**Police multirotor drone with camera and exchangeable payloads**

**Who and why**
- Patrol crews need to watch crowds, search at night and carry a loudspeaker or rescue pack to a scene.
- It rides in a van and is set up by one officer, often in gloves.

**Goals**
- Hover for 30 minutes with the camera fitted, landing with a fifth of the charge left.
- Carry a mission payload of 3 kg in place of the camera.
- Change battery or payload, and pack or unpack, without tools.
- If one motor stops, come down level under power. It may turn as it descends.

**Camera**
- Steady day and thermal pictures.
- Pan 150° each way, and tilt from straight down to 25° above level.
- Hold the horizon with the aircraft banked 40°.
- The chosen camera modules are fixed: zoom block 36 × 32 mm and 86 mm long, thermal core 27 × 27 mm and 74 mm long.

**Limits**
- Mass with battery and camera: 16 kg.
- Width over turning propellers: 2.6 m.
- Packed in the van: 1.9 × 0.9 m, and 0.7 m high.
- Camera at least 100 mm above the ground when parked.
- Survive a nose-first landing at twice the full take-off weight.
- Light rain and road dust.

**Volume and cost**
- 120 aircraft a year.
- Factory cost €9,000 with cameras and one battery.
- No more than €10,000 for all moulds and forming tools.

**Maker**
- A mid-sized drone firm with its own machining, sheet-metal, printing, wiring and assembly. Local suppliers do castings, mouldings, composites, rubber, springs, circuit boards and coatings.

# The design

**What the flight asks for**

I budget 14.6 kg with battery and camera, and size thrust for 17.6 kg, as if the 3 kg payload came on top. A police aircraft over people needs about twice its weight in thrust.

Four rotors hover cheaply, but none can be spared. Eight on the same 1,550 mm circle sit 593 mm apart, so their propellers shrink to about 550 mm. Disc area falls from 2.54 to 1.9 m² and hover power rises 15%, which costs the 30 minutes. Six rotors, 775 mm apart, take 734 mm propellers with 41 mm between tips. The span is 1,550 + 734 = 2,284 mm.

Ideal hover power is 143^1.5 / √(2 × 1.225 × 2.54) = 690 W. With just under half of the battery's power reaching the air, I plan on 1.45 kW. Two 22.2 V, 22 Ah packs in series hold 977 Wh, and 0.8 × 977 / 1,450 gives 32 minutes.

**Motors and folding propellers**

Each rotor lifts 2.4 kgf in the hover at an estimated 0.8 N·m. Torque grows with thrust, so 6.5 kgf asks for 0.8 × 6.5 / 2.4 = 2.2 N·m. A 100 rpm/V motor gives 0.095 N·m per ampere, so the controllers' 23 A limit just supplies it. Six rotors then give 39 kgf, 2.2 times 17.6 kg. With one stopped and its opposite idling, four give 26 kgf.

Each blade turns on a 6 mm shoulder screw held in both yoke and top plate. At 3,400 rpm a 42 g blade pulls 0.042 × 0.165 × 356² = 880 N, or 16 MPa in double shear.

**Getting 2.3 m into a van**

Folding the diagonal arms upward makes the parcel about 1 m high. Folded downward, the pod's end reaches 513 mm below an arm plane that stands only 493 mm up. So these four arms swing sideways by 60° until they lie parallel to the side arms. The side arms stay rigid, which saves two hinges. With the blades turned back over the arms, the parcel is about 1,672 × 740 × 619 mm.

The hinge pin stands 25 mm off the arm's axis. At full thrust the joint carries 64 N × 0.452 m = 29 N·m. Its flanges bear 20 mm above the pin and lock, which together pull 29 / 0.02 = 1.45 kN. I mill the halves from 7075 and use a hardened 6 mm pin in polymer bushes.

A plain clamp screw would leave the joint's play in the arm. This M8 × 1 screw has a cone whose seat lies 0.15 mm outboard, so it wedges the flanges together. A keeper stops it after 5.5 turns. A spring leaf under the hinge is a second lock, and also holds the arm folded.

**Arms and hub**

A carbon tube 35 mm across with a 1.5 mm wall weighs about 250 g/m. An aluminium one with a 0.8 mm wall weighs 230 g/m and suits the cost aim better. The side arm's worst exposed section is at its root: 64 N × 0.589 m = 38 N·m, about 52 MPa. At the folding arms' upright bolt holes 64 N × 0.484 m makes 43 MPa, trebled at their edges to 130, or 57 in the hover at 17.1 kg, the weight as drawn. 6061 yields at about 275 MPa and endures about 95, so it is enough. The tubes are sawn and cross-drilled, then bonded or clamped, with a cross bolt at each end.

The hub is two 2 mm laser-cut plates, 44 mm apart, with six turned roots between them. Two bonded webs make a beam of the plates, which carries landing loads from the folding arms to the legs. The upper plate's opening lets the power board lift out.

**Battery from the nose**

A battery on top would put a lid where the satellite receiver needs clear sky. Instead it slides in from the front under the hub, along four acetal guides in a bent aluminium cradle. Pinching two grips frees its hooks, and the same fingers pull it out. The contacts carry 150 A against 6 × 20.7 = 124 A. The airframe's pins float in rubber, so the guides, not the contacts, line the battery up.

**One rail for camera and payloads**

A milled rail under the cradle takes a sliding shoe. The shoe's tongue is 2 mm off centre, so it enters one way round only, and an index plunger locks it. The electrical connector mates in the same movement.

**Keeping the picture steady**

A two-axis mount would let the horizon tilt with the aircraft, so I use three equal gearless motors of 0.1 N·m, 0.2 at peak, each with its own bearings. The head weighs about 0.45 kg. Even 2 mm out of balance, it asks for only 0.45 × 9.81 × 0.002 = 0.009 N·m. A brass cap balances the pitch motor's side. The yaw axis carries about 0.75 kg some 10 mm off centre. In a 40° bank that asks for 0.75 × 9.81 × 0.01 × sin 40° = 0.05 N·m, half of the rating.

Four dampers of 1.6 N/mm carry about 0.8 kg, which gives 14 Hz. The rotors hover at 30 to 35 Hz, so most of their shake stays above. Leads pass through the hollow shafts, and stop pins keep them from winding up. The arms are milled from solid aluminium with a covered channel for the leads. The head is printed nylon, closed by a gasket, an O-ring and bonded windows.

**Legs**

Retracting legs would clear the side view but add two drives, so these are fixed. Twice 17.6 kg on the two front tips is 173 N each. In the 16 mm skid, 173 N × 0.212 m / 138 mm³ = 265 MPa. That is almost the yield of 6061, so skids and struts are 7075, at roughly 500 MPa. Printed tees with gussets join them.

**Processes at 120 a year**

Injection moulds for the two shells would use up the tool budget. I form them in 1.5 mm ABS over simple tools, with a rim that leans 1 mm in 18 so that they release. Tabs, latches, tees and ducts are nylon powder prints and need no tool. Flat parts are laser-cut. Motors, controllers, blades, cameras, packs, dampers and radios are bought.

**Cables, assembly and service**

Each arm's 8 mm loom runs inside the tube and, on a folding arm, through a 26 mm opening in the hinge. A loose coil beyond the hinge gives the length that folding draws out.

The lower plate is fitted first, then the power board, cradle and upper plate. Tubes are threaded over their looms before bonding. Pods, belly, legs and gimbal follow, and canopy and propellers come last. Six screws open the canopy, and pulling the battery disconnects all power.

**Check against the brief**

- **Mass, 16 kg:** missed as drawn. The budget is 14.6 kg, but a first sum of the pieces is about 16.7 kg, and that leaves out the cables. The arms' power leads alone weigh 12 × 0.78 m × 27 g/m = 0.25 kg, and all the cables about 0.4 kg, which makes 17.1 kg. Thin-walled carbon tubes would save only part of the excess, at a higher cost. At least 17.1 − 16 = 1.1 kg has to go. That is half of the 2.2 kg or so drawn in pods, arm roots and hub plates, so hinges and cradle must be lightened with them, and the strength of all five worked out again.
- **30 minutes:** missed by the same sum. It is 32 minutes at 14.6 kg, but about 26 at 17.1 kg. Even at 16 kg the hover takes 1,450 × (16 / 14.6)^1.5 = 1,660 W, so the packs must hold at least 0.5 × 1,660 / 0.8 = 1,040 Wh at no more weight or size and still give 124 A, which may cost more. That leaves nothing over if my 1,450 W is too low, so the hover power must be measured before they are chosen.
- **3 kg payload:** not shown. Thrust is 2.2 times the budgeted weight but 1.9 times the drawn one, short of twice. At 16 kg it is 39 / 19 = 2.05, so a rotor's thrust at 23 A must be measured before release.
- **One motor out:** to be tested. Thrust suffices, at 26 / 20.1 = 1.3 times the weight, but control of heading is lost.
- **Span, 2.6 m:** met, 2.28 m.
- **Packed size, 1.9 × 0.9 × 0.7 m:** met, 1.67 × 0.74 × 0.62 m.
- **No tools, gloved:** to be tested. Four lock screws of 5.5 turns are the slow part.
- **Pan and tilt:** met, at 168° each way, and 90° down to 45° up. The struts cross the picture when it looks sideways. Whether that will do is a question for the buyer, still unanswered; if not, the legs must retract.
- **Horizon in a 40° bank:** met. Looking ahead, the roll axis gives 50°. Looking out to the low side, the bank has to be taken up by the tilt. The 25° up that the brief asks for would fall 15° short there, so the upper stop allows 45°, though the side arm and its turning propeller then cross the picture. That goes to the buyer too.
- **Steady pictures:** to be tested. The dampers and motors are sized by calculation alone.
- **Camera modules:** met. Behind its windows the head has 88 mm for the 86 mm zoom block and 78 mm for the 74 mm thermal core.
- **Ground clearance, 100 mm:** met, about 126 mm with the head rolled to its stop.
- **Nose-first landing:** to be tested. The skid is calculated at 265 MPa, but the edges of the strut's bolt holes may reach 430 MPa, and the printed tees carry the same load. At the heavier 20.1 kg these stresses become 303 and 491 MPa, close to the yield of 7075. Struts with a 1.2 mm wall would bring the 491 down to about 345 MPa for 70 g more. They must be drawn, and the tees' stress worked out, before the test.
- **Rain and dust:** to be tested. The camera head's own joints are sealed, but motors, pods and battery are vented, so their boards must be coated first.
- **Cost and tools:** not costed; both must be priced before release. Aluminium tubes, formed shells, printed parts and two rigid arms serve the aim.

The model that follows doesn't have the changes to weight, packs and struts yet: it still shows the heavy parts, the 977 Wh packs and 0.8 mm strut walls. All three hold up its release.

design.py (build123d, millimetres) builds the pieces and their assembly, and ends with product, the parts list, where each made piece names the folder of its shop programs. Its other words: bodies: what moves as one, the first standing still; joins: how the copies of a body hold; joints: a tree, each at 0 in the pose drawn; stops: copies that meet at the end of a range; springs: their two ends; cables: drawn only; order: each copy with the way it comes from, and how far; show: about six seconds of the product at work; limbs: a latch, tab or flap that bends as part of its piece; carries: the load of its use; yearly: how many are made in a year; spec: the ratings, loads, sizes and flows of such a product; drives: what moves each axis; tools: tool points with their payload; balances: it walks, flies, swims or balances. Part 1 of 4:

FILE: design.py
"""Police hexacopter with a slide-in battery, four folding arms, folding propellers and a three-axis camera gimbal."""

import functools
import math

from build123d import *


# Layout. The nose points to -y. Heights in the body count from the plane of the arms; on an arm, s runs outward and t across.
ARM_Z = 493
ROTOR_R = 775
ARMS = (0, 60, 120, 180, 240, 300)
SIDE_ARMS = (0, 3)
FOLDING_ARMS = {1: -1, 2: 1, 4: -1, 5: 1}  # the way each one folds, toward its side arm
ANTENNA_ARM = 5
ROTOR_HAND = (1, -1, 1, -1, 1, -1)  # 1 is anticlockwise from above
ROTOR_POSE = (131, 140, 40, 85, 112, 15)
BLADE_POSE = ((0, 0), (0, 0), (0, 0), (0, -32), (-50, 83), (0, 0))

# Fasteners
CLEAR = {2.2: 2.5, 2.5: 2.9, 2.9: 3.2, 3: 3.4, 4: 4.5}
PILOT = {2.2: 1.7, 2.9: 2.3}  # for screws that cut their own thread
THREAD_PITCH = {2.5: 0.45, 3: 0.5, 4: 0.7, 5: 0.8, 6: 1, 8: 1}  # M8 is fine
CLINCH_HOLE = {3: 4.2, 4: 5.4}  # for self-clinching nuts
COUNTERSINK = 6.8  # M3, ISO 10642
INSERT_D, INSERT_L = 4, 4  # M3 heat-set insert
LEAD_IN = 0.5
DOWEL_D, DOWEL_L, DOWEL_HOLE = 3, 8, 2.98  # ISO 2338 m6, pressed into a reamed hole

# Shells
WALL = 1.5
BODY_L = 290  # nose from the hub; the tail is as long
RIM_Z, SEAM_Z, BELLY_Z, CROWN_Z, TOP_Z = 28, 10, -33.5, 107, 126
SEAM_GAP, RIM_DRAFT, CREASE_R = 0.3, 1, 3
STEP_Y = (30, 56)  # foot and head of the face where the tail stands proud of the spine
SCALLOP, SCALLOP_TURN = (135, -114), 5
# A quarter of the plan: nose corner, valley (an arc), shoulder corner, scallop (an arc), side corner. The rear mirrors it
RIM = [(61, -BODY_L), (76, -250), (97, -227), (149, -197), SCALLOP, (166, -31)]
CROWN = [(40, -46), (43, -39), (46, -35), (50, -30), (36, 0), (24, 30), (22, 40), (20, 50), (21, 60), (17, 64), (15, 68), (14, 74)]  # a half, where the ridges end inside the spine
BELLY = [(59, -273), (73, -244), (95, -224), (146, -195), (133, -114), (164, -30)]
# Spine: y, half width of the top facet, height of its creases
SPINE = [(-BODY_L, 62, 29), (-220, 61, 61), (-150, 59, 85), (-80, 56, 102), (-10, 53, 113), (60, 49, 118)]
SPINE_CAMBER, SPINE_DRAFT = 2, 0.07
TOP_HALF, TOP_END = (50, 43), 277  # the flat top's half widths, and where it ends
CANOPY_SCREW_Z = 18
CANOPY_SCREWS = [((0, e * BODY_L), 90 * e) for e in (-1, 1)] + [((k * SCALLOP[0], e * -SCALLOP[1]), 90 - k * (90 - e * SCALLOP_TURN)) for e in (-1, 1) for k in (-1, 1)]
BAY_Z, BAY_HALF, BAY_FRONT, BAY_REAR = -131, (84, 76), (-222, -203), (230, 224.5)  # battery bay, at its top and its bottom
BAY_BLEND, BAY_CORNERS, BAY_EDGE = 7, (6, 16), 3
BAY_MOUTH = (73.6, -232, -192, 10.5)  # half width, front, rear, corners
SPACER_D, TAB_W, DRAIN_D = 8, 12, 7
BUTTON_HOLE = 12.2
ARMING_Z = 60

TUBE_D, TUBE_WALL = 35, 0.8
STRUT_D, SKID_D = 25, 16
GLUE, CLAMP_PLAY = 0.2, 0.1
SOCKET_D, CLAMP_D = TUBE_D + GLUE, TUBE_D + CLAMP_PLAY
SLEEVE_D, SLEEVE_FLAT = 38, 18.7
CABLE_WAY, CABLE_EASE = 26, 1
CROSS_HOLE = 3.2

# Hub
PLATE_T, HUB_H = 2, 44
PLATE_Z = HUB_H / 2 + PLATE_T
PLATE = [(92, -210), (135, -185), (105, -130), (110, -45), (128, -25), (160, -25)]
ROOT_S = {True: 100, False: 166}  # where a side root, and any other, begins
ROOT_L, ROOT_W, ROOT_BAR, ROOT_FLANGE, ROOT_SPAN, ROOT_SHOULDER = 86, 48, 65, 9, 50, 4
ROOT_HOLES = [(ROOT_FLANGE / 2 + i * ROOT_SPAN, t) for i in (0, 1) for t in (-19, 19)]
ROOT_TAP, ROOT_BORE, ROOT_BOLT = 10, 32, ROOT_SPAN + ROOT_FLANGE / 2
WEB_X, WEB_T, WEB_PITCH, WEB_HOLES, WEB_HOLE, WEB_TAB, WEB_SLOT = 91, 1.5, 37, 7, 28, 12, (2, 12.3)
POST_D, POST_TAP = 6, 8
HUB_POSTS = [(k * 98, e * 92) for k in (-1, 1) for e in (-1, 1)] + [(0, -174), (0, 200)]
BELLY_BOSS = (195.5, 13), (98, 60)  # under each folding arm's root (s, t), and beside the side roots (x, y)
BOARD_W, BOARD_T, BOARD_R, BOARD_LIFT, BOARD_HOLES = 120, 1.6, 6, 10, 100
OUTLET_R, OUTLET_H, OUTLET_PITCH, PLUG_IN, PLUG_OUT = 47, 16, 7.2, 8, 13  # XT60: 29 high with its plug
TERMINALS, TERMINAL_HOLE = {"plus": (12, -26), "minus": (-12, -26)}, 4.5
TERMINAL_D, TERMINAL_H, TERMINAL_TAP, LUG_T, LUG_L, LUG_BARREL = 9, 15, 8, 1.5, 22, 8
HEADERS, HEADER_H = {"flight 1": (53, 33), "flight 2": (-53, 33), "radio": (54, -17), "payload": (53, -33)}, 7
TRAY, TRAY_T, TRAY_HOLES, TRAY_DAMPER = (80, 160), 1.5, (64, 144), (14, 18)
FLIGHT_BOX, FLIGHT_HOLES, SOCKET_PITCH, SOCKET_DEPTH = (46, 94, 30), (36, 84), 11, 1.5
RADIO_BOX, RADIO_HOLES, RADIO_Y = (90, 56, 20), (80, 46), -135
RECEIVER_BOX, RECEIVER_HOLES, RECEIVER_Y = (50, 30, 12), (40, 20), 112
AERIAL, AERIAL_AT = (30, 8, 1), (28, 254)  # the receiver's two, crossed in the tail, behind all metal
MAST_L, MAST_Y, MAST_X = 75, 170, 36
GNSS_D, GNSS_H, GNSS_HOLES = 60, 16, 30

# Fold hinge, about the middle of its joint face
HINGE_S, HINGE_H, HINGE_FLANGE = 323, 40, 10
HINGE_SLEEVE = {-1: 46, 1: 59}  # ends of the inner and the outer sleeve
HINGE_BOLT = {-1: 32, 1: 44}
PIN_T, PIN_D, KNUCKLE_R, KNUCKLE_PLAY, KNUCKLE_H = 25, 6, 6, 0.3, 17.8
HEEL_T, NOTCH_T, NOTCH_R, FORK_H = 33.5, 15.5, 2.5, 20
FOLD = 60
BUSH_D, BUSH_L, BUSH_FLANGE = 8, 8, (12, 1)
PIN_HEAD, PIN_GROOVE, PIN_RELIEF = (10, 4), (5, 0.75), (5.5, 1.5)
LOCK_SIDE, LOCK_EAR, LOCK_S, EAR_H, EAR_L = 22, 38, 5, 16, 12
LOCK_D, LOCK_KNOB, LOCK_GAP, LOCK_TURNS = 8, (16, 9), 0.9, 5.5  # gap: for the spring washer, and so that the cone seats before the knob
LOCK_NECK, LOCK_COLLAR, LOCK_POINT, LOCK_TIP = 6.4, 1.5, (4.6, 5), 1  # point: diameter, and how deep it goes in
LOCK_HOLE, LOCK_SEAT, LOCK_CONE, LOCK_DRAW = (5, 6), 6.6, 30, 0.15  # the seat lies outboard of the screw by the draw
LOCK_BORE, KEEPER, KEEPER_AT = (8.5, 5), (2, 16), (2.5, 4.3)  # a spring pin beside the screw's neck: depth in the ear, and off the axis
# The safety catch under each hinge
CATCH = [(-37, -6.5), (10, 4), (21, 18), (24, 44), (12, 44), (8, 21), (2, 17), (-10, 15.5), (-39, 3)]
CATCH_T, CATCH_SHIM, CATCH_ROOT, CATCH_LIFT = 0.8, 1, -27, 4.5
CATCH_GUIDE, CATCH_STUD = (-5, 11, 3), (5, 12, 1.6)  # s, t, and how far each dowel stands out

# Motor pod, about the point where the motor's axis meets the arm's
POD_X, POD_W, POD_Z = (-57, 61), 52, (-27, 20)
POD_WALL, POD_ROOF, POD_END, POD_CORNER = 2, 2.5, 4, 12
POD_SLEEVE, POD_SOCKET, POD_BOLT = -95, -55, -65
POD_LUG, POD_LUG_W, POD_KEEL, POD_CLAMP = (14, 27), 14, 20, (-88, -23.5)  # lug's length and depth below the axis; its screw
SLIT, SAW_D, POD_SAW = 1.5, 63, (-92, -38)
COVER_T = 2
COVER_HOLES = [(POD_X[0] + 4, y) for y in (-22, 22)] + [(POD_X[1] - 3.8, y) for y in (-22.2, 22.2)]
PHASE_HOLE, COVER_TAP, PILOT_PLAY = (36, 0, 12), 7.5, 0.1
ESC_BOX, ESC_HOLES, ESC_Z, ESC_OUTLET = (66, 13, 30), 50, -6, (18, -7)
LIGHT_X, LIGHT_D = 38, 16
ANTENNA_X, ANTENNA_HOLE, ANTENNA_DROP, ANTENNA_L = -47, 6.5, 30, 182

# Rotor motor and propeller
MOTOR_D, MOTOR_RIM, MOTOR_H, MOTOR_PCD, MOTOR_TAP, MOTOR_SHAFT = 96, 19.5, 27, 40, 6, 12
STATOR_D, STATOR_Z, MOTOR_SLOTS, MOTOR_POLES = 85, (6, 16), 36, 42
MOTOR_BEARING, MOTOR_BEARING_Z, MOTOR_PILOT = (21, 5), (1.5, 14.5), (25, 2)  # 6801
PROP_PCD, PROP_PILOT = 20, 6
YOKE_T, YOKE_GAP, YOKE_BLOCK, YOKE_R, YOKE_CORNER, PROP_PLATE_T = 5, 12, (30, 26), 11, 3, 3
YOKE_SCALLOP = (13, 14)  # diameter, and its centre off the axis
BLADE_PIN, BLADE_L, BLADE_ROOT, BLADE_SHANK = 35, 332, (22, 10.5), 25
PIVOT_D, WASHER_D, WASHER_T, WASHER_SUNK, WAVE_PRESS = 6, 16, 1.5, 0.5, 0.2
# Blade: distance from its pin, leading edge ahead of the pin, chord, pitch angle, thickness
BLADE_ROWS = [(22, 10, 20, 0, 9), (38, 15, 36, 13, 8), (60, 21, 57, 19, 7), (90, 25, 69, 19, 6), (135, 25, 66, 16, 5),
              (190, 23, 58, 13, 4.2), (245, 20, 49, 11, 3.4), (295, 17, 41, 9, 2.8), (322, 15, 35, 8, 2.2), (BLADE_L, 14, 27, 8, 1.6)]

# Landing gear, along the strut from the skid's axis
SKID_X, SKID_Z, SKID_L, SPLAY = 273, 15, 490, 17
STRUT_ENDS = (12, 452)
TEE_SLEEVE, TEE_SOCKET, TEE_BOLTS, PRINT_PLAY = (23, 64), (31, 56), (38, 23), 0.4  # bolts: up the strut, along the skid
TEE_GUSSET = (12, 32)  # thickness, height
TIP_D, TIP_L, TIP_DEPTH, TIP_ROUND = 30, 40, 32, (5, 9)
BRACKET_POST, BRACKET_FOOT, BRACKET_T, BRACKET_LUG, BRACKET_BOLT = 30, 397, 5, (25, 16), 436
BRACKET_CLAMP, BRACKET_SAW = (19.5, 405), (35, 403)

# Battery cradle and payload rail
CRADLE_T, CRADLE_R, CRADLE_HALF, CRADLE_Z, CRADLE_Y = 1.5, 1.5, 70, -129, (-198, 205)
CRADLE_FLANGE, CRADLE_TOP, CRADLE_SHOULDER = (87, 142), -42, 12  # flange's edge and half length; top of the walls beyond it
CRADLE_SCREWS = [(k * 80, y) for k in (-1, 1) for y in (-128, -32, 32, 128)]
GUIDE_X, GUIDE_L, GUIDE_H, GUIDE_GROOVE, GUIDE_Y = (56.5, 68), 140, 10, (61.3, 3, 2.8), 125  # groove: bottom, height of its floor, width
GUIDE_SCREW, GUIDE_LEAD_IN = (64.6, 50), (4, 1)
CONTACT_X, CONTACT_Z, CONTACT_BLOCK, CONTACT_SCREWS = 25, -45, (68, 16, 29), 11
CONTACT_D, CONTACT_L, CONTACT_SHANK, CONTACT_GROOVE, CONTACT_TAIL = 7, 15, 8, (6, 0.75), 24  # the airframe's pins
CONTACT_COLLAR, CONTACT_SEAT, CONTACT_SLEEVE, CONTACT_FLOAT = (13, 2), 3.8, (11, 10), 0.3  # they float in rubber sleeves
DATA_FACE, DATA_PLUG, DATA_PAD, DATA_HOLE = (12, 6), 8, 2, 4
RAIL_HOLES, RAIL_H, RAIL_NECK, RAIL_SIDE, RAIL_END, RAIL_EAR = 80, 12, 27, 39, 30, 6
RAIL_REBATE, RAIL_KEY, RAIL_MOUTH = (33, 4.5), 2, 1.2  # the rebate lies off centre by the key; the mouth's chamfer
RAIL_CORNER, RAIL_COUNTERBORE, RAIL_RECESS, RAIL_RISER, ROOF_T = 4.5, (8, 2.5), 20, (41, 6, 9), 3  # riser: y, diameter, depth
RAIL_PLUG_Z, PLUG_D, PLUG_FLANGE, PLUG_SCREWS, PLUG_TAP = -6, 8, (28, 9, 2.5), (-8, 10), 6.5
PLUNGER_Y, PLUNGER_PIN, PLUNGER_TRAVEL, PLUNGER_THREAD, PLUNGER_HEX, PLUNGER_KNOB = -37, 4, 4, 15, (10, 5), (18, 17)
SHOE_L, SHOE_H, SHOE_PLAY, SHOE_WINDOW, SHOE_HOLES, SHOE_TAP = 74, 16, 0.1, (42, 46), (42, 60), 8
DUCT_W, DUCT_H, DUCT_WALL, DUCT_WAY, DUCT_Y, DUCT_TOP, DUCT_HOLE = 10, 2.2, 0.8, 5, 38, -56, 10

# Battery, in the body's frame
BATTERY_Y, BATTERY_Z, BATTERY_TOP = (-205, 215), -124.5, -54
CASE_T, CASE_R, CASE_HALF, CASE_FLANGE, FLOOR_HALF, FLOOR_T = 0.8, 1, 54, 60.6, 61, 1.5
PACK, PACK_Y = (91, 200, 64), (-92, 110)  # 6S 22 Ah
HEAD_ROWS = [(-130, 71, -214), (-93, 73, -229), (-34.5, 62, -274)]  # z, half width, front
HEAD_WALL, HEAD_LIP, BULKHEAD_T = 2, 2, 3
SOCKET_PROUD, SOCKET_FLANGE, SOCKET_HOLES, SOCKET_BODY = 1.5, (30, 10, 5), 22, (10, 19)
HEAD_SCREWS = [(k * x, z) for k in (-1, 1) for x, z in ((58.5, -92), (52, -43))]
CASE_SCREWS = [(-197, -112), (-197, -86)]
LATCH_Z, LATCH_H, LATCH_X, LATCH_FRONT, LATCH_TRAVEL = -69, 12, (9, 65), -222, 4
LATCH_GRIP, LATCH_HOOK, LATCH_ARM = (14, 39, 30), (72.5, -182, -168), 5.5  # grip: from, to, height; hook: tip, catch face, end
GRIP_FIN, GRIP_LIP, GRIP_POCKET, GRIP_BACK = (6, 3), (3, 2.5), 11, -218  # fin: thick, proud; lip: wide, thick; depth of the finger's pocket
LATCH_SPRING, LATCH_WIRE = (8, 26, 34), 0.8  # outside, fitted, free
RECESS, GAUGE, GAUGE_AT = (78, 56, 4), (11.6, 7.6, 0.8), 32

# Gimbal, about the point where its roll and pitch axes meet
GIMBAL_AT, GIMBAL_POSE = (0, 12, 201), (-2, 4, 15)  # where the yaw axis meets the roll axis; yaw, roll, pitch
YAW_SET = 12  # the head hangs so far ahead of the yaw axis, against the roll motor's weight
DRIVE_D, DRIVE_H, DRIVE_PCD, DRIVE_BORE, DRIVE_PILOT = 44, 22, 25, 8, (16, 2)
CUP_H, CUP_BORE, CUP_FLOOR, CAP_D, CAP_T = 14, 38, 2.5, 42, 2
CAP_SPIGOT, CAP_FLOOR = (CUP_BORE - 0.4, 4, 33), 1  # diameter, length, hollow
CAP_GROOVE, CAP_CORD = (35.6, 2), 1.5  # for an O-ring 35 x 1.5, squeezed by a fifth
LINK_W, LINK_WALL, LINK_BEND, LINK_BLEND, LINK_COVER, LINK_REBATE = 20, 1.5, 14, 4.5, 1, 22.3
LINK_WINDOW = (18, 6, 16.7, 3)  # from cup to channel: diameter, height, centre off the axis, and off the motor's face
STOP_R, STOP_EAR, STOP_L, STOP_LUG = 25.5, 8, 32, (6, 4)  # end stops: the pins' circle, ears and length, and the head's lugs
STOP_PINS = ((-45, 21), (-135, 25), (-45, 21))  # yaw, roll, pitch: angle on the cup, and how far the pin stands out
ROLL_RANGE, PITCH_RANGE = 52, (-47, 92)  # to the stops; the controller keeps 2 degrees inside them
WEIGHT_T, WEIGHT_BORE, WEIGHT_GROOVE, WEIGHT_SCREWS = 5, 31, 28.6, 18.3  # for an O-ring 28 x 1.5
CAMERA_X, CAMERA_Y, CAMERA_H, CAMERA_CHAMFER, CAMERA_WALL = (-58, 40), 42, 50, 4, 2.5
ZOOM_AT, THERMAL_AT, HOOD = (-30, -2), (18, 0), (42, 10)
CAMERA_SCREWS = [(x, z) for x in (-52.5, 34.5) for z in (-19.5, 19.5)]
PITCH_FACE, ROLL_FACE, YAW_FACE = CAMERA_X[1] + DRIVE_H, 72, 92
DAMPER, DAMPERS, GIMBAL_POSTS, PAD, DAMPER_TAP = (32, 16), (53, 45), (62, 15), (40, 126), 5
GIMBAL_BOX, GIMBAL_BOX_HOLES, GIMBAL_BOX_Y = (56, 44, 12), 22, -2
GASKET_T, GASKET_GAP, GASKET_STOP = 3, 2, 5  # foam, squeezed by a third

X, Y, Z = Vector(1, 0, 0), Vector(0, 1, 0), Vector(0, 0, 1)
CUT = Mode.SUBTRACT
UP = (Align.CENTER, Align.CENTER, Align.MIN)


def seat(at, way=Z):
    """A place whose z points that way."""
    return Plane(Vector(at), z_dir=Vector(way)).location


def boss(at, way, d, length, mode=Mode.ADD):
    with Locations(seat(at, way)):
        Cylinder(d / 2, length, align=UP, mode=mode)


def bore(at, way, d, depth):
    boss(at, way, d, depth, CUT)


def lead_in(at, way, d, size=LEAD_IN):
    with Locations(seat(at, way)):
        Cone(d / 2 + size, d / 2, size, align=UP, mode=CUT)


def tapped(at, way, d, depth):
    """A blind thread, with two pitches of core hole under it."""
    bore(at, way, d, depth)
    bore(at, way, d - THREAD_PITCH[d], depth + 2 * THREAD_PITCH[d])


def block(xs, ys, zs, mode=Mode.ADD):
    with Locations((min(xs), min(ys), min(zs))):
        Box(*(abs(b - a) for a, b in (xs, ys, zs)), align=Align.MIN, mode=mode)


def both(v):
    return -v, v


def grid(w, h):
    return [(x, y) for x in both(w / 2) for y in both(h / 2)]


def circle_of(pcd, count=4, start=45):
    return [turned((pcd / 2, 0), start + 360 * i / count) for i in range(count)]


def turned(p, angle):
    c, s = math.cos(math.radians(angle)), math.sin(math.radians(angle))
    return p[0] * c - p[1] * s, p[0] * s + p[1] * c


def both_sides(half):
    """A whole outline from its right half."""
    return half + [(-x, y) for x, y in reversed(half)]


def all_round(quarter):
    """A whole plan from its front right quarter."""
    return both_sides(quarter + [(x, -y) for x, y in reversed(quarter)])


def inset(points, by):
    """An anticlockwise outline moved inward."""
    out = []
    for a, b, c in zip(points[-1:] + points, points, points[1:] + points[:1]):
        n, m = (Z.cross(Vector(q) - Vector(p)).normalized() for p, q in ((a, b), (b, c)))
        out.append(tuple(Vector(b) + (n + m) * (by / (1 + n.dot(m))))[:2])
    return out


def outline(points, radius=0):
    """A face from corner points, with one radius or one for each corner."""
    with BuildSketch() as sketch:
        with BuildLine():
            if radius:
                FilletPolyline(points, radius=radius, close=True)
            else:
                Polyline(points, close=True)
        make_face()
    face = sketch.sketch.face()
    return face if face.normal_at().Z > 0 else -face


def root_s(arm):
    return ROOT_S[arm in SIDE_ARMS]


ROOT_SCREWS = {arm: [turned((root_s(arm) + s, t), ARMS[arm]) for s, t in ROOT_HOLES] for arm in range(6)}
BELLY_SCREWS = [turned((BELLY_BOSS[0][0], way * BELLY_BOSS[0][1]), ARMS[arm]) for arm, way in FOLDING_ARMS.items()] + grid(2 * BELLY_BOSS[1][0], 2 * BELLY_BOSS[1][1])
GUIDE_SCREWS = [(k * GUIDE_SCREW[0], y + d) for k in (-1, 1) for y in both(GUIDE_Y) for d in both(GUIDE_SCREW[1])]
CONTACT_Y = BATTERY_Y[0] + CONTACT_BLOCK[1] / 2
RAIL_Y = GIMBAL_AT[1]
LEG = Pos(SKID_X, 0, SKID_Z) * Rot(0, -SPLAY, 0)  # the right leg: z runs up its strut
BRACKET_AT = (ROOT_S[True] + (ROOT_FLANGE + ROOT_SPAN) / 2, 0, ARM_Z - PLATE_Z)
BRACKET_LEG = Pos(BRACKET_AT).inverse() * LEG



SEAM = inset(all_round(RIM), -RIM_DRAFT)
RIM_LEAN = RIM_DRAFT / (RIM_Z - SEAM_Z)


def rise(edge):
    return abs((edge @ 1 - edge @ 0).Z)


def star(plan, z, wall=0):
    """The body's plan at one height."""
    points = [Vector(x, y, z) for x, y in inset(plan, wall)]
    edges, i = [], 0
    for curved in (1, 0, 1, 0, 1, 0, 1, 0) * 2:
        run = [points[(i + k) % len(points)] for k in range(2 + curved)]
        edges.append(Edge.make_three_point_arc(*run) if curved else Edge.make_line(*run))
        i += 1 + curved
    return Face(Wire(edges))


def shoulders(wall, past):
    with BuildPart() as body:
        loft([star(SEAM, SEAM_Z - past, wall - past * RIM_LEAN), star(all_round(RIM), RIM_Z - wall * 0.6, wall * (1 - 0.6 * RIM_LEAN)), star(both_sides(CROWN), CROWN_Z - wall * 0.9, wall / 2)], ruled=True)
        fillet([e for e in body.edges() if rise(e) > 5 and e.center().Z < RIM_Z and abs(e.center().X) > SCALLOP[0]], CREASE_R - wall)
    return body.part


def spine(wall, past):
    """The crowned facet that runs up from the nose."""
    sections = []
    for i, (y, half, high) in enumerate(SPINE):
        half, high, low = half - wall, high - wall * (0.6 if i == 0 else 1.05), SEAM_Z - past
        foot = half + SPINE_DRAFT * (high - low)
        points = [(x, y + (wall + RIM_LEAN * (z - RIM_Z)) * (i == 0), z) for x, z in ((half, high), (foot, low), (-foot, low), (-half, high), (0, high + SPINE_CAMBER))]
        sections.append(Face(Wire([*Wire.make_polygon(points[:4], close=False).edges(), Edge.make_three_point_arc(*points[3:], points[0])])))
    with BuildPart() as body:
        loft(sections)
        fillet([e for e in body.edges() if e.center().Z > SEAM_Z and e.center().Y < SPINE[-1][0] - 1], CREASE_R - wall)
    return body.part


def frustum(low, high, wall, ends):
    """A body between two plans (z, front, its half width, rear, its half width), drawn in by a wall and run on to other ends."""
    faces = []
    for z in ends:
        y0, a, y1, b = (p + (q - p) * (z - low[0]) / (high[0] - low[0]) for p, q in zip(low[1:], high[1:]))
        faces.append(Pos(0, 0, z) * outline(inset([(a, y0), (b, y1), (-b, y1), (-a, y0)], wall)))
    with BuildPart() as body:
        loft(faces, ruled=True)
    return body.part


def canopy_body(wall=0, past=0):
    """The canopy as a solid: a wall inside its skin, and running so far past the seam."""
    foot = TOP_HALF[0] + SPINE_DRAFT * (TOP_Z - SEAM_Z)
    tail = frustum((SEAM_Z, STEP_Y[0], foot, BODY_L + RIM_DRAFT, RIM[0][0] + 2), (TOP_Z, STEP_Y[1], TOP_HALF[0], TOP_END, TOP_HALF[1]), wall, (SEAM_Z - past, TOP_Z - wall))
    front = shoulders(wall, past), spine(wall, past)
    with BuildPart() as body:
        add(tail)
        fillet(body.edges() - body.edges().group_by(Axis.Z)[0], CREASE_R - wall)
        for part in front:
            add(part)
    return body.part


ARM_OPENING = SLEEVE_D / 2 + 1
TAIL_LEAN = (BODY_L + RIM_DRAFT - TOP_END) / (TOP_Z - SEAM_Z)
ARMING = seat((0, TOP_END + TAIL_LEAN * (TOP_Z - ARMING_Z), ARMING_Z), (0, 1, TAIL_LEAN))
TABS = [Pos(*p) * Rot(0, 0, angle) for p, angle in CANOPY_SCREWS]  # x points out of the shell
TAB_SCREW = seat((RIM_LEAN * (RIM_Z - CANOPY_SCREW_Z), 0, CANOPY_SCREW_Z), (1, 0, RIM_LEAN))


def arm_wall(arm):
    """How far out an arm passes through the shells."""
    return RIM[5][0] if arm in SIDE_ARMS else turned(RIM[3], ARMS[1])[0]


def arm_openings(notch):
    for angle in ARMS:
        with Locations(Rot(0, 0, angle) * Pos(ROOT_S[True] + 45, 0, 0) * Plane.YZ.location):
            Cylinder(ARM_OPENING, BODY_L / 2, align=UP, mode=CUT)
            if notch:
                Box(2 * ARM_OPENING, SLEEVE_D, BODY_L / 2, align=(Align.CENTER, Align.MIN, Align.MIN), mode=CUT)


def make_canopy():
    with BuildPart() as canopy:
        add(canopy_body())
        add(canopy_body(WALL, WALL), mode=CUT)
        arm_openings(notch=False)
        with Locations([tab * TAB_SCREW for tab in TABS]):
            Hole(CLEAR[3] / 2, 3 * WALL)
        with Locations(ARMING):
            Hole(BUTTON_HOLE / 2, 3 * WALL)
    return canopy.part


def belly_body(wall=0, past=0):
    """The belly as a solid: a tub under the hub, and the battery's bay blended into its floor."""
    top, floor = SEAM_Z - SEAM_GAP, BELLY_Z + wall
    plans = [[tuple(Vector(p) + (Vector(q) - Vector(p)) * ((z - BELLY_Z) / (top - BELLY_Z)))[:2] for p, q in zip(all_round(BELLY), SEAM)] for z in (floor, top + past)]
    bay = frustum((BAY_Z, BAY_FRONT[1], BAY_HALF[1], BAY_REAR[1], BAY_HALF[1]), (BELLY_Z, BAY_FRONT[0], BAY_HALF[0], BAY_REAR[0], BAY_HALF[0]), wall, (BAY_Z + wall, floor))
    with BuildPart() as body:
        add(bay)
        for end, radius in zip((0, -1), BAY_CORNERS):
            fillet(body.edges().filter_by(lambda e: rise(e) > 50).group_by(Axis.Y)[end], radius - wall)
        fillet(body.edges().group_by(Axis.Z)[0], BAY_EDGE - wall)
        loft([star(plans[0], floor, wall * 1.03), star(plans[1], top + past, wall * 1.03)], ruled=True)
        fillet(body.faces().filter_by(Plane.XY).sort_by(Axis.Z)[1].inner_wires()[0].edges(), BAY_BLEND + wall)
        corners = [e for e in body.edges() if rise(e) > 30 and e.center().Z > floor]
        fillet(corners + list(body.faces().filter_by(Plane.XY).sort_by(Axis.Z)[1].outer_wire().edges()), CREASE_R - wall)
    return body.part


def belly_openings():
    """In plan: the battery's way in, the payload rail's, and the two leg brackets'."""
    half, front, rear, corner = BAY_MOUTH
    rail = RAIL_HOLES + 2 * RAIL_EAR + 2
    return [Pos(0, (front + rear) / 2) * RectangleRounded(2 * half, rear - front, corner, mode=Mode.PRIVATE), Pos(0, RAIL_Y) * RectangleRounded(rail, rail, 5, mode=Mode.PRIVATE),
            *(Pos(x, 0) * RectangleRounded(ROOT_SPAN + ROOT_FLANGE + 3, ROOT_W + 3, 4.2, mode=Mode.PRIVATE) for x in both(BRACKET_AT[0]))]


def make_belly():
    openings = belly_openings()
    with BuildPart() as belly:
        add(belly_body())
        add(belly_body(WALL, WALL), mode=CUT)
        arm_openings(notch=True)
        for opening in openings:
            extrude(Pos(0, 0, BAY_Z) * opening, BELLY_Z + WALL - BAY_Z, mode=CUT)
        for x, y in BELLY_SCREWS:
            bore((x, y, BELLY_Z), Z, CLEAR[3], WALL)
        for x, y in GUIDE_SCREWS:  # room for the screw heads, and drains
            bore((x, y, BAY_Z), Z, DRAIN_D, WALL)
    return belly.part


def tab(belly_lean):
    """Bonded inside the belly's rim; a canopy screw goes into its insert"""
    face, seam = RIM_DRAFT - WALL - 0.1, SEAM_Z - SEAM_GAP
    foot = face - 14 * belly_lean
    with BuildPart() as part:
        with BuildSketch(Plane.XZ):
            add(outline([(face - 13 * RIM_LEAN, SEAM_Z + 13), (face - 7.5, SEAM_Z + 13), (min(face - 7.5, foot - 3), seam - 6), (foot - 3, seam - 14), (foot, seam - 14), (face, seam)]))
        extrude(amount=TAB_W / 2, both=True)
        with Locations(TAB_SCREW):
            Hole(INSERT_D / 2, 10)
    return part.part


def make_end_tab():
    return tab((BODY_L + RIM_DRAFT + BELLY[0][1]) / (SEAM_Z - SEAM_GAP - BELLY_Z))


def make_side_tab():
    return tab((SCALLOP[0] + RIM_DRAFT - BELLY[4][0]) / (SEAM_Z - SEAM_GAP - BELLY_Z))



WEB_TABS = [WEB_PITCH * (i - WEB_HOLES / 2) for i in range(WEB_HOLES + 1)]


def hub_plate(holes, windows):
    with BuildPart() as plate:
        with BuildSketch():
            add(outline(all_round(PLATE), 4))
            for points in windows:
                add(outline(points, 7), mode=CUT)
            for d, places in holes + [(CLEAR[4], sum(ROOT_SCREWS.values(), [])), (CLEAR[3], HUB_POSTS)]:
                with Locations(places):
                    Circle(d / 2, mode=CUT)
            with Locations([(x, y) for x in both(WEB_X) for y in WEB_TABS]):
                Rectangle(*WEB_SLOT, mode=CUT)
        extrude(amount=PLATE_T)
    return plate.part


def make_web():
    """Bonded by its tabs into both plates, it makes a beam of them, which takes a landing's load from the folding arms to the legs"""
    with BuildPart() as web:
        with BuildSketch():
            Rectangle(WEB_PITCH * WEB_HOLES + WEB_TAB, HUB_H)
            with Locations([(y, 0) for y in WEB_TABS]):
                RectangleRounded(WEB_TAB, 2 * PLATE_Z, 1)
            with GridLocations(WEB_PITCH, 0, WEB_HOLES, 1):
                Circle(WEB_HOLE / 2, mode=CUT)
        extrude(amount=WEB_T)
    return web.part


def four_times(points):
    return [[(k * x, e * y) for x, y in points] for k in (-1, 1) for e in (-1, 1)]


def make_lower_plate():
    windows = [[(-40, -40), (40, -40), (40, 40), (-40, 40)]] + [[(k * 52, -22), (k * 84, -22), (k * 84, 22), (k * 52, 22)] for k in (-1, 1)]
    windows += four_times([(7, 60), (70, 60), (70, 110), (7, 110)]) + four_times([(7, 120), (62, 120), (52, 166), (7, 166)]) + four_times([(22, 176), (62, 176), (74, 194), (22, 194)])
    return hub_plate([(CLINCH_HOLE[3], CRADLE_SCREWS + BELLY_SCREWS), (CLEAR[3], grid(BOARD_HOLES, BOARD_HOLES)), (CLEAR[2.9], [(x, CONTACT_Y) for x in both(CONTACT_SCREWS)])], windows)


def shifted(points, y):
    return [(a, b + y) for a, b in points]


RADIO_SCREWS = shifted(grid(*RADIO_HOLES), RADIO_Y)
RECEIVER_SCREWS = shifted(grid(*RECEIVER_HOLES), RECEIVER_Y)[::3]
MASTS = [(x, MAST_Y) for x in both(MAST_X)]


def make_upper_plate():  # the power board lifts out through its middle
    hatch = BOARD_W / 2 + 3
    windows = [both_sides([(hatch, -hatch), (80, 0), (hatch, hatch)]), [(-52, 132), (52, 132), (46, 158), (-46, 158)], [(-44, -101), (44, -101), (44, -82), (-44, -82)]]
    windows += four_times([(54, 80), (84, 80), (84, 118), (54, 118)]) + four_times([(8, 178), (63, 178), (74, 195), (8, 195)])
    windows += [[(-32, -164), (32, -164), (32, -110), (-32, -110)]]
    windows += [[turned((root_s(k) + (ROOT_SPAN + ROOT_FLANGE) / 2 + s, t), angle) for s, t in all_round([(16, -12)])] for k, angle in enumerate(ARMS)]
    return hub_plate([(CLEAR[3], grid(*TRAY_HOLES) + MASTS), (CLINCH_HOLE[3], RADIO_SCREWS + RECEIVER_SCREWS)], windows)


def make_arm_root():
    """Along z. The tube is bonded in from the nose, which stands out through the shells as a collar; a cross bolt clocks the tube and backs the bond."""
    with BuildPart() as root:
        with BuildSketch(Plane.XY, Plane.XY.offset(ROOT_SPAN)):
            Circle(ROOT_BAR / 2)
            Rectangle(ROOT_W, HUB_H, mode=Mode.INTERSECT)
        extrude(amount=ROOT_FLANGE)
        boss((0, 0, 0), Z, SLEEVE_D, ROOT_L)
        chamfer(root.edges().group_by(Axis.Z)[-1], LEAD_IN)
        bore((0, 0, ROOT_SHOULDER), Z, SOCKET_D, ROOT_L)
        bore((0, 0, 0), Z, ROOT_BORE, ROOT_L)
        lead_in((0, 0, ROOT_L), -Z, SOCKET_D)
        bore((-ROOT_W / 2, 0, ROOT_BOLT), X, CROSS_HOLE, ROOT_W)
        for s, t in ROOT_HOLES:
            for k in (-1, 1):
                tapped((t, k * HUB_H / 2, s), Y * -k, 4, ROOT_TAP)
    return root.part


def post(length):
    with BuildPart() as part:
        boss((0, 0, 0), Z, POST_D, length)
        chamfer(part.edges().filter_by(GeomType.CIRCLE), 0.3)
        tapped((0, 0, 0), Z, 3, POST_TAP)
        tapped((0, 0, length), -Z, 3, POST_TAP)
    return part.part


def make_post():  # between the hub plates, and on the gimbal
    return post(HUB_H)


def make_mast():
    return post(MAST_L)


def make_tray():
    with BuildPart() as tray:
        with BuildSketch():
            RectangleRounded(*TRAY, 8)
            RectangleRounded(24, 66, 6, mode=CUT)
            with Locations([(0, y) for y in both(62)]):
                RectangleRounded(42, 20, 6, mode=CUT)
            with Locations([(x, 0) for x in both(27)]):
                RectangleRounded(12, 66, 5, mode=CUT)
            with Locations(grid(*TRAY_HOLES) + grid(*FLIGHT_HOLES)):
                Circle(CLEAR[3] / 2, mode=CUT)
        extrude(amount=TRAY_T)
    return tray.part


def make_satellite_deck():  # also the antenna's ground plane
    with BuildPart() as deck:
        with BuildSketch():
            RectangleRounded(2 * MAST_X + 10, GNSS_D + 4, 20)
            with Locations([(x, 0) for x in both(MAST_X) + both(GNSS_HOLES / 2)]):
                Circle(CLEAR[3] / 2, mode=CUT)
        extrude(amount=TRAY_T)
    return deck.part


def make_power_board():
    with BuildPart() as board:
        with BuildSketch():
            RectangleRounded(BOARD_W, BOARD_W, BOARD_R)
            with Locations(grid(BOARD_HOLES, BOARD_HOLES)):
                Circle(CROSS_HOLE / 2, mode=CUT)
            with Locations([turned((OUTLET_R, t), angle) for angle in ARMS for t in both(OUTLET_PITCH / 2)] + list(TERMINALS.values())):
                Circle(TERMINAL_HOLE / 2, mode=CUT)
        extrude(amount=BOARD_T)
    return board.part


# Arms

TUBE_END = ROTOR_R + POD_SOCKET
SIDE_TUBE = (ROOT_S[True] + ROOT_SHOULDER, TUBE_END)
STUB_TUBE = (ROOT_S[False] + ROOT_SHOULDER, HINGE_S - HINGE_FLANGE)
OUTER_TUBE = (HINGE_S + HINGE_FLANGE, TUBE_END)
# Diameter, ends, and cross holes (place, way)
TUBES = {"side": (TUBE_D, SIDE_TUBE, [(ROOT_S[True] + ROOT_BOLT, Y), (ROTOR_R + POD_BOLT, Y)]),
         "stub": (TUBE_D, STUB_TUBE, [(ROOT_S[False] + ROOT_BOLT, Y), (HINGE_S - HINGE_BOLT[-1], Z)]),
         "outer": (TUBE_D, OUTER_TUBE, [(HINGE_S + HINGE_BOLT[1], Z), (ROTOR_R + POD_BOLT, Y)]),
         "strut": (STRUT_D, STRUT_ENDS, [(TEE_BOLTS[0], Y), (BRACKET_BOLT, Y)]),
         "skid": (SKID_D, both(SKID_L / 2), [(TEE_BOLTS[1], Y)])}


def tube(d, ends, holes):
    with BuildPart() as part:
        with BuildSketch(Plane.YZ):
            Circle(d / 2)
            Circle(d / 2 - TUBE_WALL, mode=CUT)
        extrude(amount=ends[1] - ends[0])
        for s, way in holes:
            with Locations(seat((s - ends[0], 0, 0), way)):
                Hole(CROSS_HOLE / 2)
    return part.part


def make_side_tube():
    return tube(*TUBES["side"])


def make_stub_tube():
    return tube(*TUBES["stub"])


def make_outer_tube():
    return tube(*TUBES["outer"])


def knuckle_tip():
    """The inner knuckle in plan: three points of its round, then the flat that stops the fold."""
    reach = KNUCKLE_R + KNUCKLE_PLAY
    sweep = FOLD - math.degrees(math.acos(KNUCKLE_R / reach))
    points = [turned((KNUCKLE_R, 0), sweep * i / 2) for i in range(3)] + [turned((reach, 0), FOLD)]
    heel = points[3][0] - (HEEL_T - PIN_T - points[3][1]) * math.tan(math.radians(FOLD))
    return [(s, PIN_T + t) for s, t in points] + [(heel, HEEL_T)]


def hinge_flange(side):
    top = HINGE_H / 2
    lock = [(-LOCK_SIDE + 2, top), (-LOCK_EAR, EAR_H / 2)] if side < 0 else [(-LOCK_SIDE + 4, top), (-LOCK_SIDE, top - 4)]
    return [(HEEL_T, -top), (HEEL_T, top)] + lock + [(t, -z) for t, z in reversed(lock)]


def cone_length(large, small):
    return (large - small) / 2 / math.tan(math.radians(LOCK_CONE))


KEEPER_HOLE = (EAR_L, KEEPER_AT[0] - LOCK_EAR, KEEPER_AT[1])


def hinge_half(side):
    """side -1 is the inner half, with the fork; 1 the outer, with the tongue. Both turn over for the other hand."""
    reach, top = KNUCKLE_R + KNUCKLE_PLAY, HINGE_H / 2
    with BuildPart() as half:
        with BuildSketch(Plane.YZ):
            add(outline(hinge_flange(side)))
        extrude(amount=side * HINGE_FLANGE)
        block((0, -side * KNUCKLE_R), (PIN_T - KNUCKLE_R, HEEL_T), both(top))
        if side < 0:  # ear for the lock screw
            with BuildSketch(Plane.YZ):
                add(outline(hinge_flange(side)))
                with Locations((-LOCK_SIDE - KNUCKLE_PLAY, 0)):
                    Rectangle(LOCK_EAR, HINGE_H, align=(Align.MAX, Align.CENTER), mode=Mode.INTERSECT)
            extrude(amount=EAR_L)
        tip = [(-side * u, t) for u, t in knuckle_tip()]
        with BuildSketch():
            with BuildLine():
                ThreePointArc(*tip[:3])
                Polyline(*tip[2:], (-side * 2 * reach, HEEL_T), (-side * 2 * reach, PIN_T), tip[0])
            make_face()
        extrude(amount=top, both=True, mode=CUT)
        with BuildSketch(Plane.YZ.offset(side * reach)):  # room for the other half's knuckle
            with Locations([(NOTCH_T, 0)] if side < 0 else [(NOTCH_T, z) for z in both((KNUCKLE_H + FORK_H) / 2)]):
                RectangleRounded(HINGE_H, FORK_H, NOTCH_R, align=(Align.MIN, Align.CENTER))
        extrude(amount=-side * 2 * reach, mode=CUT)
        with BuildSketch(Plane.YZ.offset(side * HINGE_FLANGE)):
            Circle(SLEEVE_D / 2)
            Rectangle(SLEEVE_D, 2 * SLEEVE_FLAT, mode=Mode.INTERSECT)
        extrude(amount=side * (HINGE_SLEEVE[side] - HINGE_FLANGE))
        bore((side * HINGE_FLANGE, 0, 0), X * side, SOCKET_D, HINGE_SLEEVE[side])
        lead_in((side * HINGE_SLEEVE[side], 0, 0), X * -side, SOCKET_D)
        bore((0, 0, 0), X * side, CABLE_WAY, HINGE_FLANGE)
        lead_in((0, 0, 0), X * side, CABLE_WAY, CABLE_EASE)
        bore((side * HINGE_BOLT[side], 0, -top), Z, CROSS_HOLE, HINGE_H)
        eye, cheek, (s, t, proud) = (PIN_D, top, CATCH_GUIDE) if side < 0 else (BUSH_D, KNUCKLE_H / 2, CATCH_STUD)
        bore((0, PIN_T, -top), Z, eye, HINGE_H)
        for k in (-1, 1):
            lead_in((0, PIN_T, k * cheek), Z * -k, eye)
            bore((s, t, k * top), Z * -k, DOWEL_HOLE, DOWEL_L - proud)
        if side < 0:
            bore((LOCK_S, -LOCK_EAR, 0), Y, LOCK_D, LOCK_EAR - LOCK_SIDE)
            bore((LOCK_S, -LOCK_EAR, 0), Y, *LOCK_BORE)
            bore(KEEPER_HOLE, -X, KEEPER[0], EAR_L + HINGE_FLANGE)
        else:
            bore((LOCK_S + LOCK_DRAW, -LOCK_SIDE, 0), Y, *LOCK_HOLE)
            with Locations(seat((LOCK_S + LOCK_DRAW, -LOCK_SIDE, 0), Y)):
                Cone(LOCK_SEAT / 2, LOCK_HOLE[0] / 2, cone_length(LOCK_SEAT, LOCK_HOLE[0]), align=UP, mode=CUT)
    return half.part


def make_inner_hinge():
    return hinge_half(-1)


def make_outer_hinge():
    return hinge_half(1)


PIN_SHANK, PIN_L = PIN_D - 0.03, HINGE_H + 3.5
PIN_CLIP = HINGE_H + 0.2


def make_hinge_pin():  # below its head
    with BuildPart() as pin:
        boss((0, 0, 0), Z, *PIN_HEAD)
        boss((0, 0, 0), -Z, PIN_SHANK, PIN_L)
        chamfer(pin.edges().group_by(Axis.Z)[0] + pin.edges().group_by(Axis.Z)[-1], LEAD_IN)
        for z, (d, width) in ((0, PIN_RELIEF), (-PIN_CLIP, PIN_GROOVE)):  # run-out for the grinding wheel, and groove for E-clip DIN 6799 5
            with BuildSketch(Plane.XY.offset(z)):
                Circle(PIN_D)
                Circle(d / 2, mode=CUT)
            extrude(amount=-width, mode=CUT)
    return pin.part


LOCK_REACH = LOCK_EAR - LOCK_SIDE + LOCK_GAP  # from the knob to the seat's mouth
LOCK_L = LOCK_REACH + LOCK_POINT[1]
LOCK_THREAD = (LOCK_GAP + KEEPER_AT[0] + math.sqrt((KEEPER[0] / 2) ** 2 - (KEEPER_AT[1] - LOCK_D / 2) ** 2) + LOCK_TURNS * THREAD_PITCH[LOCK_D], LOCK_REACH - cone_length(LOCK_D, LOCK_SEAT - 2 * LOCK_DRAW))
LOCK_DOG = LOCK_THREAD[1] + cone_length(LOCK_D, LOCK_POINT[0])


def make_lock_screw():
    """Its cone bears on the inboard side of the seat alone, and so wedges the joint faces together. Backed out, its thread meets the keeper."""
    r, neck, point, knob = LOCK_D / 2, LOCK_NECK / 2, LOCK_POINT[0] / 2, LOCK_KNOB[0] / 2
    with BuildPart() as screw:
        with BuildSketch(Plane.XZ):
            Polygon((0, LOCK_KNOB[1]), (0, -LOCK_L), (point - LOCK_TIP, -LOCK_L), (point, LOCK_TIP - LOCK_L), (point, -LOCK_DOG), (r, -LOCK_THREAD[1]), (r, -LOCK_THREAD[0]), (neck, -LOCK_THREAD[0]),
                    (neck, -LOCK_COLLAR), (r, -LOCK_COLLAR), (r, 0), (knob, 0), (knob, LOCK_KNOB[1] - 1), (knob - 1, LOCK_KNOB[1]), align=None)
        revolve(axis=Axis.Z)
    return screw.part


def make_catch():
    """Snaps over the outer half's stud with the arm open, and again with it folded; a thumb on its tab frees it. It is drawn 0.3 into the flanges that it presses on"""
    s, t = turned((CATCH_STUD[0], CATCH_STUD[1] - PIN_T), FOLD)
    with BuildPart() as catch:
        with BuildSketch():
            add(outline(CATCH, 3))
            for d, places in ((CLEAR[3], [CATCH_GUIDE[:2]]), (CROSS_HOLE, [(-HINGE_BOLT[-1], 0), CATCH_STUD[:2], (s, PIN_T + t)])):
                with Locations(places):
                    Circle(d / 2, mode=CUT)
        extrude(amount=CATCH_T)
    return catch.part


POD_ROOM = (POD_X[0] + POD_END, POD_X[1] - POD_WALL)

def make_pod():
    with BuildPart() as pod:
        block(POD_X, both(POD_W / 2), POD_Z)
        fillet(pod.edges().filter_by(Axis.Z).group_by(Axis.X)[-1], 2)
        with BuildSketch(Plane.XY.offset(POD_Z[0])):
            with Locations((sum(POD_ROOM) / 2, 0)):
                RectangleRounded(POD_ROOM[1] - POD_ROOM[0], POD_W - 2 * POD_WALL, POD_CORNER)
        extrude(amount=POD_Z[1] - POD_Z[0] - POD_ROOF, mode=CUT)
        with BuildSketch(Plane.YZ.offset(POD_SLEEVE)):  # sleeve with a keel, of which the clamp's lug is left
            Circle(SLEEVE_D / 2)
            Rectangle(2 * SLEEVE_FLAT, SLEEVE_D, mode=Mode.INTERSECT)
            foot = Vector(POD_LUG_W / 2, -POD_LUG[1])
            t, z = turned((SLEEVE_D / 2, 0), math.degrees(math.atan2(foot.Y, foot.X) + math.acos(SLEEVE_D / 2 / foot.length)))
            add(outline([(-t, z), (-foot.X, foot.Y), (foot.X, foot.Y), (t, z)]))
        extrude(amount=POD_X[0] - POD_SLEEVE)
        block((POD_SLEEVE + POD_LUG[0], POD_X[0]), both(SLEEVE_FLAT), (-POD_KEEL, -POD_LUG[1]), CUT)
        bore((POD_CLAMP[0], -POD_LUG_W / 2, POD_CLAMP[1]), -Y, 6, SLEEVE_FLAT)
        bore((POD_SOCKET, 0, 0), -X, CLAMP_D, POD_SOCKET - POD_SLEEVE)
        lead_in((POD_SLEEVE, 0, 0), X, CLAMP_D)
        bore((POD_SOCKET, 0, 0), X, CABLE_WAY, POD_CORNER)
        bore((POD_SAW[0], -SLIT / 2, POD_SAW[1]), Y, SAW_D, SLIT)
        bore((POD_CLAMP[0], 0, POD_CLAMP[1]), -Y, CLEAR[3], POD_LUG_W / 2)
        bore((POD_CLAMP[0], 0, POD_CLAMP[1]), Y, 3, SLEEVE_FLAT)
        bore((POD_BOLT, -POD_W / 2, 0), Y, CROSS_HOLE, POD_W)
        for x in both(ESC_HOLES / 2):
            bore((x, -POD_W / 2, ESC_Z), Y, CLEAR[3], POD_WALL)
            lead_in((x, -POD_W / 2, ESC_Z), Y, CLEAR[3], (COUNTERSINK - CLEAR[3]) / 2)
        for x, y, d in [(*p, CLEAR[4]) for p in circle_of(MOTOR_PCD)] + [PHASE_HOLE, (0, 0, MOTOR_PILOT[0] + PILOT_PLAY)]:  # motor base: 4 M4 on a 40 circle, pilot 25
            bore((x, y, POD_Z[1]), -Z, d, POD_ROOF)
        lead_in((0, 0, POD_Z[1]), -Z, MOTOR_PILOT[0] + PILOT_PLAY)
        for x, y in COVER_HOLES:
            tapped((x, y, POD_Z[0]), Z, 2.5, COVER_TAP)
    return pod.part


def pod_cover(antenna):
    with BuildPart() as cover:
        with BuildSketch():
            with Locations((sum(POD_X) / 2, 0)):
                RectangleRounded(POD_X[1] - POD_X[0], POD_W, 2)
            with Locations(COVER_HOLES):
                Circle(CLEAR[2.5] / 2, mode=CUT)
            with Locations((LIGHT_X, 0)):
                Circle(LIGHT_D / 2 + 0.1, mode=CUT)
            with GridLocations(8, 0, 6, 1):  # vents
                SlotOverall(26, 3, rotation=90, mode=CUT)
            if antenna:
                with Locations((ANTENNA_X, 0)):
                    Circle(ANTENNA_HOLE / 2, mode=CUT)  # SMA bulkhead
        extrude(amount=COVER_T)
    return cover.part


def make_pod_cover():
    return pod_cover(False)


def make_antenna_cover():
    return pod_cover(True)


# Propeller clamp

def yoke_plan():
    with BuildSketch() as plan:
        add(outline(all_round([(YOKE_BLOCK[0] / 2, -YOKE_BLOCK[1] / 2), (BLADE_PIN + YOKE_R, -YOKE_R + 0.5)]), [30, 10, 10, 30] * 2))
    return plan.sketch


def make_propeller_yoke():
    with BuildPart() as yoke:
        extrude(yoke_plan(), YOKE_T)
        with BuildSketch():
            RectangleRounded(*YOKE_BLOCK, YOKE_CORNER)
            with Locations([(0, y) for y in both(YOKE_SCALLOP[1])]):
                Circle(YOKE_SCALLOP[0] / 2, mode=CUT)
        extrude(amount=YOKE_T + YOKE_GAP)
        for x, y, d in [(*p, CROSS_HOLE) for p in circle_of(PROP_PCD)] + [(0, 0, PROP_PILOT)] + [(x, 0, PIVOT_D) for x in both(BLADE_PIN)]:  # motor's seat: 4 M3 on a 20 circle, pilot 6
            bore((x, y, 0), Z, d, YOKE_T + YOKE_GAP)
        lead_in((0, 0, 0), Z, PROP_PILOT)
        for x in both(BLADE_PIN):  # each washer lies in a recess
            bore((x, 0, YOKE_T), -Z, WASHER_D + 0.2, WASHER_SUNK)
            lead_in((x, 0, YOKE_T - WASHER_SUNK), -Z, PIVOT_D)
    return yoke.part


def make_propeller_plate():
    with BuildPart() as plate:
        with BuildSketch():
            add(yoke_plan())
            with Locations(circle_of(PROP_PCD)):
                Circle(CLEAR[3] / 2, mode=CUT)
            with Locations([(x, 0) for x in both(BLADE_PIN)]):
                Circle(PIVOT_D / 2, mode=CUT)
            with Locations([(x, 0) for x in both(19)]):
                RectangleRounded(11, 13, 3, mode=CUT)
            RectangleRounded(5, 12, 2, mode=CUT)
        extrude(amount=PROP_PLATE_T)
        for x in both(BLADE_PIN):
            lead_in((x, 0, PROP_PLATE_T), -Z, PIVOT_D)
    return plate.part


# Landing gear

def on_leg(x, y, z):
    """A point on the leg, in the bracket's frame."""
    return (BRACKET_LEG * Pos(x, y, z)).position


def make_leg_bracket():
    """Hangs under the lower plate on the side root's four screws."""
    half, reach, lug, lug_top = BRACKET_POST / 2, (ROOT_SPAN + ROOT_FLANGE) / 2, BRACKET_LUG[0], BRACKET_FOOT + BRACKET_LUG[1]
    foot = [(p.X, p.Z) for p in (on_leg(x, 0, z) for x, z in ((-half, BRACKET_FOOT), (lug, BRACKET_FOOT), (lug, lug_top), (half, lug_top + 10)))]
    inner, outer = (x - (-BRACKET_T - z) * math.tan(math.radians(SPLAY)) for x, z in foot[::3])
    with BuildPart() as bracket:
        with BuildSketch(Plane.XZ):
            add(outline(foot + [(outer, -BRACKET_T), (reach, -BRACKET_T), (reach, 0), (-reach, 0), (-reach, -BRACKET_T), (inner, -BRACKET_T)], [1, 3, 3, 8, 4.5, 0, 0, 0, 0, 4.5]))
        extrude(amount=half, both=True)
        block(both(reach), both(ROOT_W / 2), (0, -BRACKET_T))
        up = on_leg(0, 0, 1) - on_leg(0, 0, 0)
        bore(on_leg(0, 0, BRACKET_FOOT), up, STRUT_D + CLAMP_PLAY, STRUT_ENDS[1] - BRACKET_FOOT)
        bore(on_leg(0, 0, BRACKET_FOOT), up, STRUT_D - 5, 100)
        lead_in(on_leg(0, 0, BRACKET_FOOT), up, STRUT_D + CLAMP_PLAY)
        bore(on_leg(BRACKET_SAW[0], -SLIT / 2, BRACKET_SAW[1]), Y, SAW_D, SLIT)
        bore(on_leg(BRACKET_CLAMP[0], 0, BRACKET_CLAMP[1]), -Y, CLEAR[4], half)
        bore(on_leg(BRACKET_CLAMP[0], 0, BRACKET_CLAMP[1]), Y, 4, half)
        bore(on_leg(0, -half, BRACKET_BOLT), Y, CROSS_HOLE, BRACKET_POST)
        for x, y in grid(ROOT_SPAN, 2 * ROOT_HOLES[1][1]):
            bore((x, y, 0), -Z, CLEAR[4], BRACKET_T)
    return bracket.part


def make_strut():
    return tube(*TUBES["strut"])


def make_skid():
    return tube(*TUBES["skid"])


def make_tee():
    with BuildPart() as tee:
        with BuildSketch(Plane.XZ):
            Polygon((0, -4), (TEE_SLEEVE[0] / 2 - 2, -4), (TEE_SOCKET[0] / 2, STRUT_ENDS[0]), (TEE_SOCKET[0] / 2, TEE_SOCKET[1] - 3), (TEE_SOCKET[0] / 2 - 1.2, TEE_SOCKET[1]), (0, TEE_SOCKET[1]), align=None)
        revolve(axis=Axis.Z)
        boss((0, -TEE_SLEEVE[1] / 2, 0), Y, *TEE_SLEEVE)
        with BuildSketch(Plane.YZ):  # gussets take a tip-first landing past the floor of the socket, up to where the strut shares it
            add(outline(both_sides([(TEE_SLEEVE[1] / 2, 0), (TEE_SLEEVE[1] / 2, TEE_SLEEVE[0] / 2), (TEE_SOCKET[0] / 2 - 2, TEE_GUSSET[1])])))
        extrude(amount=TEE_GUSSET[0] / 2, both=True)
        for k in (-1, 1):  # seats for the bolts
            bore((0, k * (TEE_SOCKET[0] / 2 - 0.5), TEE_BOLTS[0]), Y * k, 7.5, 1)
        boss((-TEE_SLEEVE[0] / 2 - 0.5, TEE_BOLTS[1], 0), X, 9, TEE_SLEEVE[0] + 1)
        bore((0, -TEE_SLEEVE[1] / 2, 0), Y, SKID_D + PRINT_PLAY, TEE_SLEEVE[1])
        bore((0, 0, STRUT_ENDS[0]), Z, STRUT_D + PRINT_PLAY, TEE_SOCKET[1])
        lead_in((0, 0, TEE_SOCKET[1]), -Z, STRUT_D + PRINT_PLAY)
        for k in (-1, 1):
            lead_in((0, k * TEE_SLEEVE[1] / 2, 0), Y * -k, SKID_D + PRINT_PLAY)
        bore((0, -TEE_SOCKET[0], TEE_BOLTS[0]), Y, CLEAR[3], 2 * TEE_SOCKET[0])
        bore((-TEE_SLEEVE[0], TEE_BOLTS[1], 0), X, CLEAR[3], 2 * TEE_SLEEVE[0])
    return tee.part


def make_skid_tip():
    with BuildPart() as tip:
        boss((0, 0, 0), Z, TIP_D, TIP_L)
        fillet(tip.edges().group_by(Axis.Z)[-1], TIP_ROUND[1])
        fillet(tip.edges().group_by(Axis.Z)[0], TIP_ROUND[0])
        bore((0, 0, 0), Z, SKID_D, TIP_DEPTH)
    return tip.part


# Battery cradle and payload rail

def hat(half, flange, crown, brim, thickness, radius):
    """A bent hat section. half: inside the walls; crown and brim: the heights of the faces that look away from each other."""
    t = math.copysign(thickness, crown - brim)
    near = [(flange, brim + t), (half + thickness, brim + t), (half + thickness, crown)]
    far = [(half, crown - t), (half, brim), (flange, brim)]
    points = near + [(-x, z) for x, z in reversed(near)] + [(-x, z) for x, z in reversed(far)] + far
    small, large = radius, radius + thickness
    return outline(points, [0, small, large, large, small, 0, 0, large, small, small, large, 0])


CRADLE_WINDOWS = [(-160, -128), (-98, -53), (-23, 23), (53, 98), (128, 190)]
CRADLE_FLOOR_WINDOWS = [(100, -180, -122), (100, -108, -50), (60, -40, 26), (100, 74, 122), (100, 136, 190)]
LATCH_WINDOW = (LATCH_HOOK[1] - 0.3, LATCH_HOOK[2] + 2)
RAIL_SCREWS = shifted(grid(RAIL_HOLES, RAIL_HOLES), RAIL_Y)
RAIL_LEAD = (0, RAIL_Y + RAIL_RISER[0])  # where the payload lead comes up


def cradle_wall_cuts():
    """What is cut from each wall, in (y, z)."""
    with BuildSketch() as cuts:
        for a, b in CRADLE_WINDOWS:
            top = -46 if max(-a, b) < CRADLE_FLANGE[1] else -84
            add(outline([(a, -113), (b, -113), (b, top), (a, top)], 8))
        add(outline([(y, z) for y, z in zip(LATCH_WINDOW + LATCH_WINDOW[::-1], [LATCH_Z - 7] * 2 + [LATCH_Z + 7] * 2)]))
        for k, end in zip((-1, 1), CRADLE_Y):
            start = k * CRADLE_FLANGE[1]
            add(outline([(start, 0), (start, CRADLE_TOP + CRADLE_SHOULDER), (start + k * CRADLE_SHOULDER, CRADLE_TOP), (end + k, CRADLE_TOP), (end + k, 0)]))
    return cuts.sketch


def cradle_floor_cuts():
    with BuildSketch() as cuts:
        for width, a, b in CRADLE_FLOOR_WINDOWS:
            with Locations((0, (a + b) / 2)):
                RectangleRounded(width, b - a, 8)
        for d, places in ((CLINCH_HOLE[4], RAIL_SCREWS), (DUCT_HOLE, [RAIL_LEAD])):
            with Locations(places):
                Circle(d / 2)
    return cuts.sketch


def make_cradle():
    with BuildPart() as cradle:
        with BuildSketch(Plane.XZ.offset(-CRADLE_Y[1])):
            add(hat(CRADLE_HALF, CRADLE_FLANGE[0], CRADLE_Z, -PLATE_Z, CRADLE_T, CRADLE_R))
        extrude(amount=CRADLE_Y[1] - CRADLE_Y[0])
        extrude(Plane.YZ * cradle_wall_cuts(), CRADLE_FLANGE[0], both=True, mode=CUT)
        extrude(Plane.XY.offset(CRADLE_Z) * cradle_floor_cuts(), CRADLE_T, mode=CUT)
        for x, y in CRADLE_SCREWS:
            bore((x, y, -PLATE_Z), -Z, CLEAR[3], CRADLE_T)
        for x, y in GUIDE_SCREWS:
            bore((x, y, CRADLE_Z), Z, CLEAR[2.9], CRADLE_T)
    return cradle.part
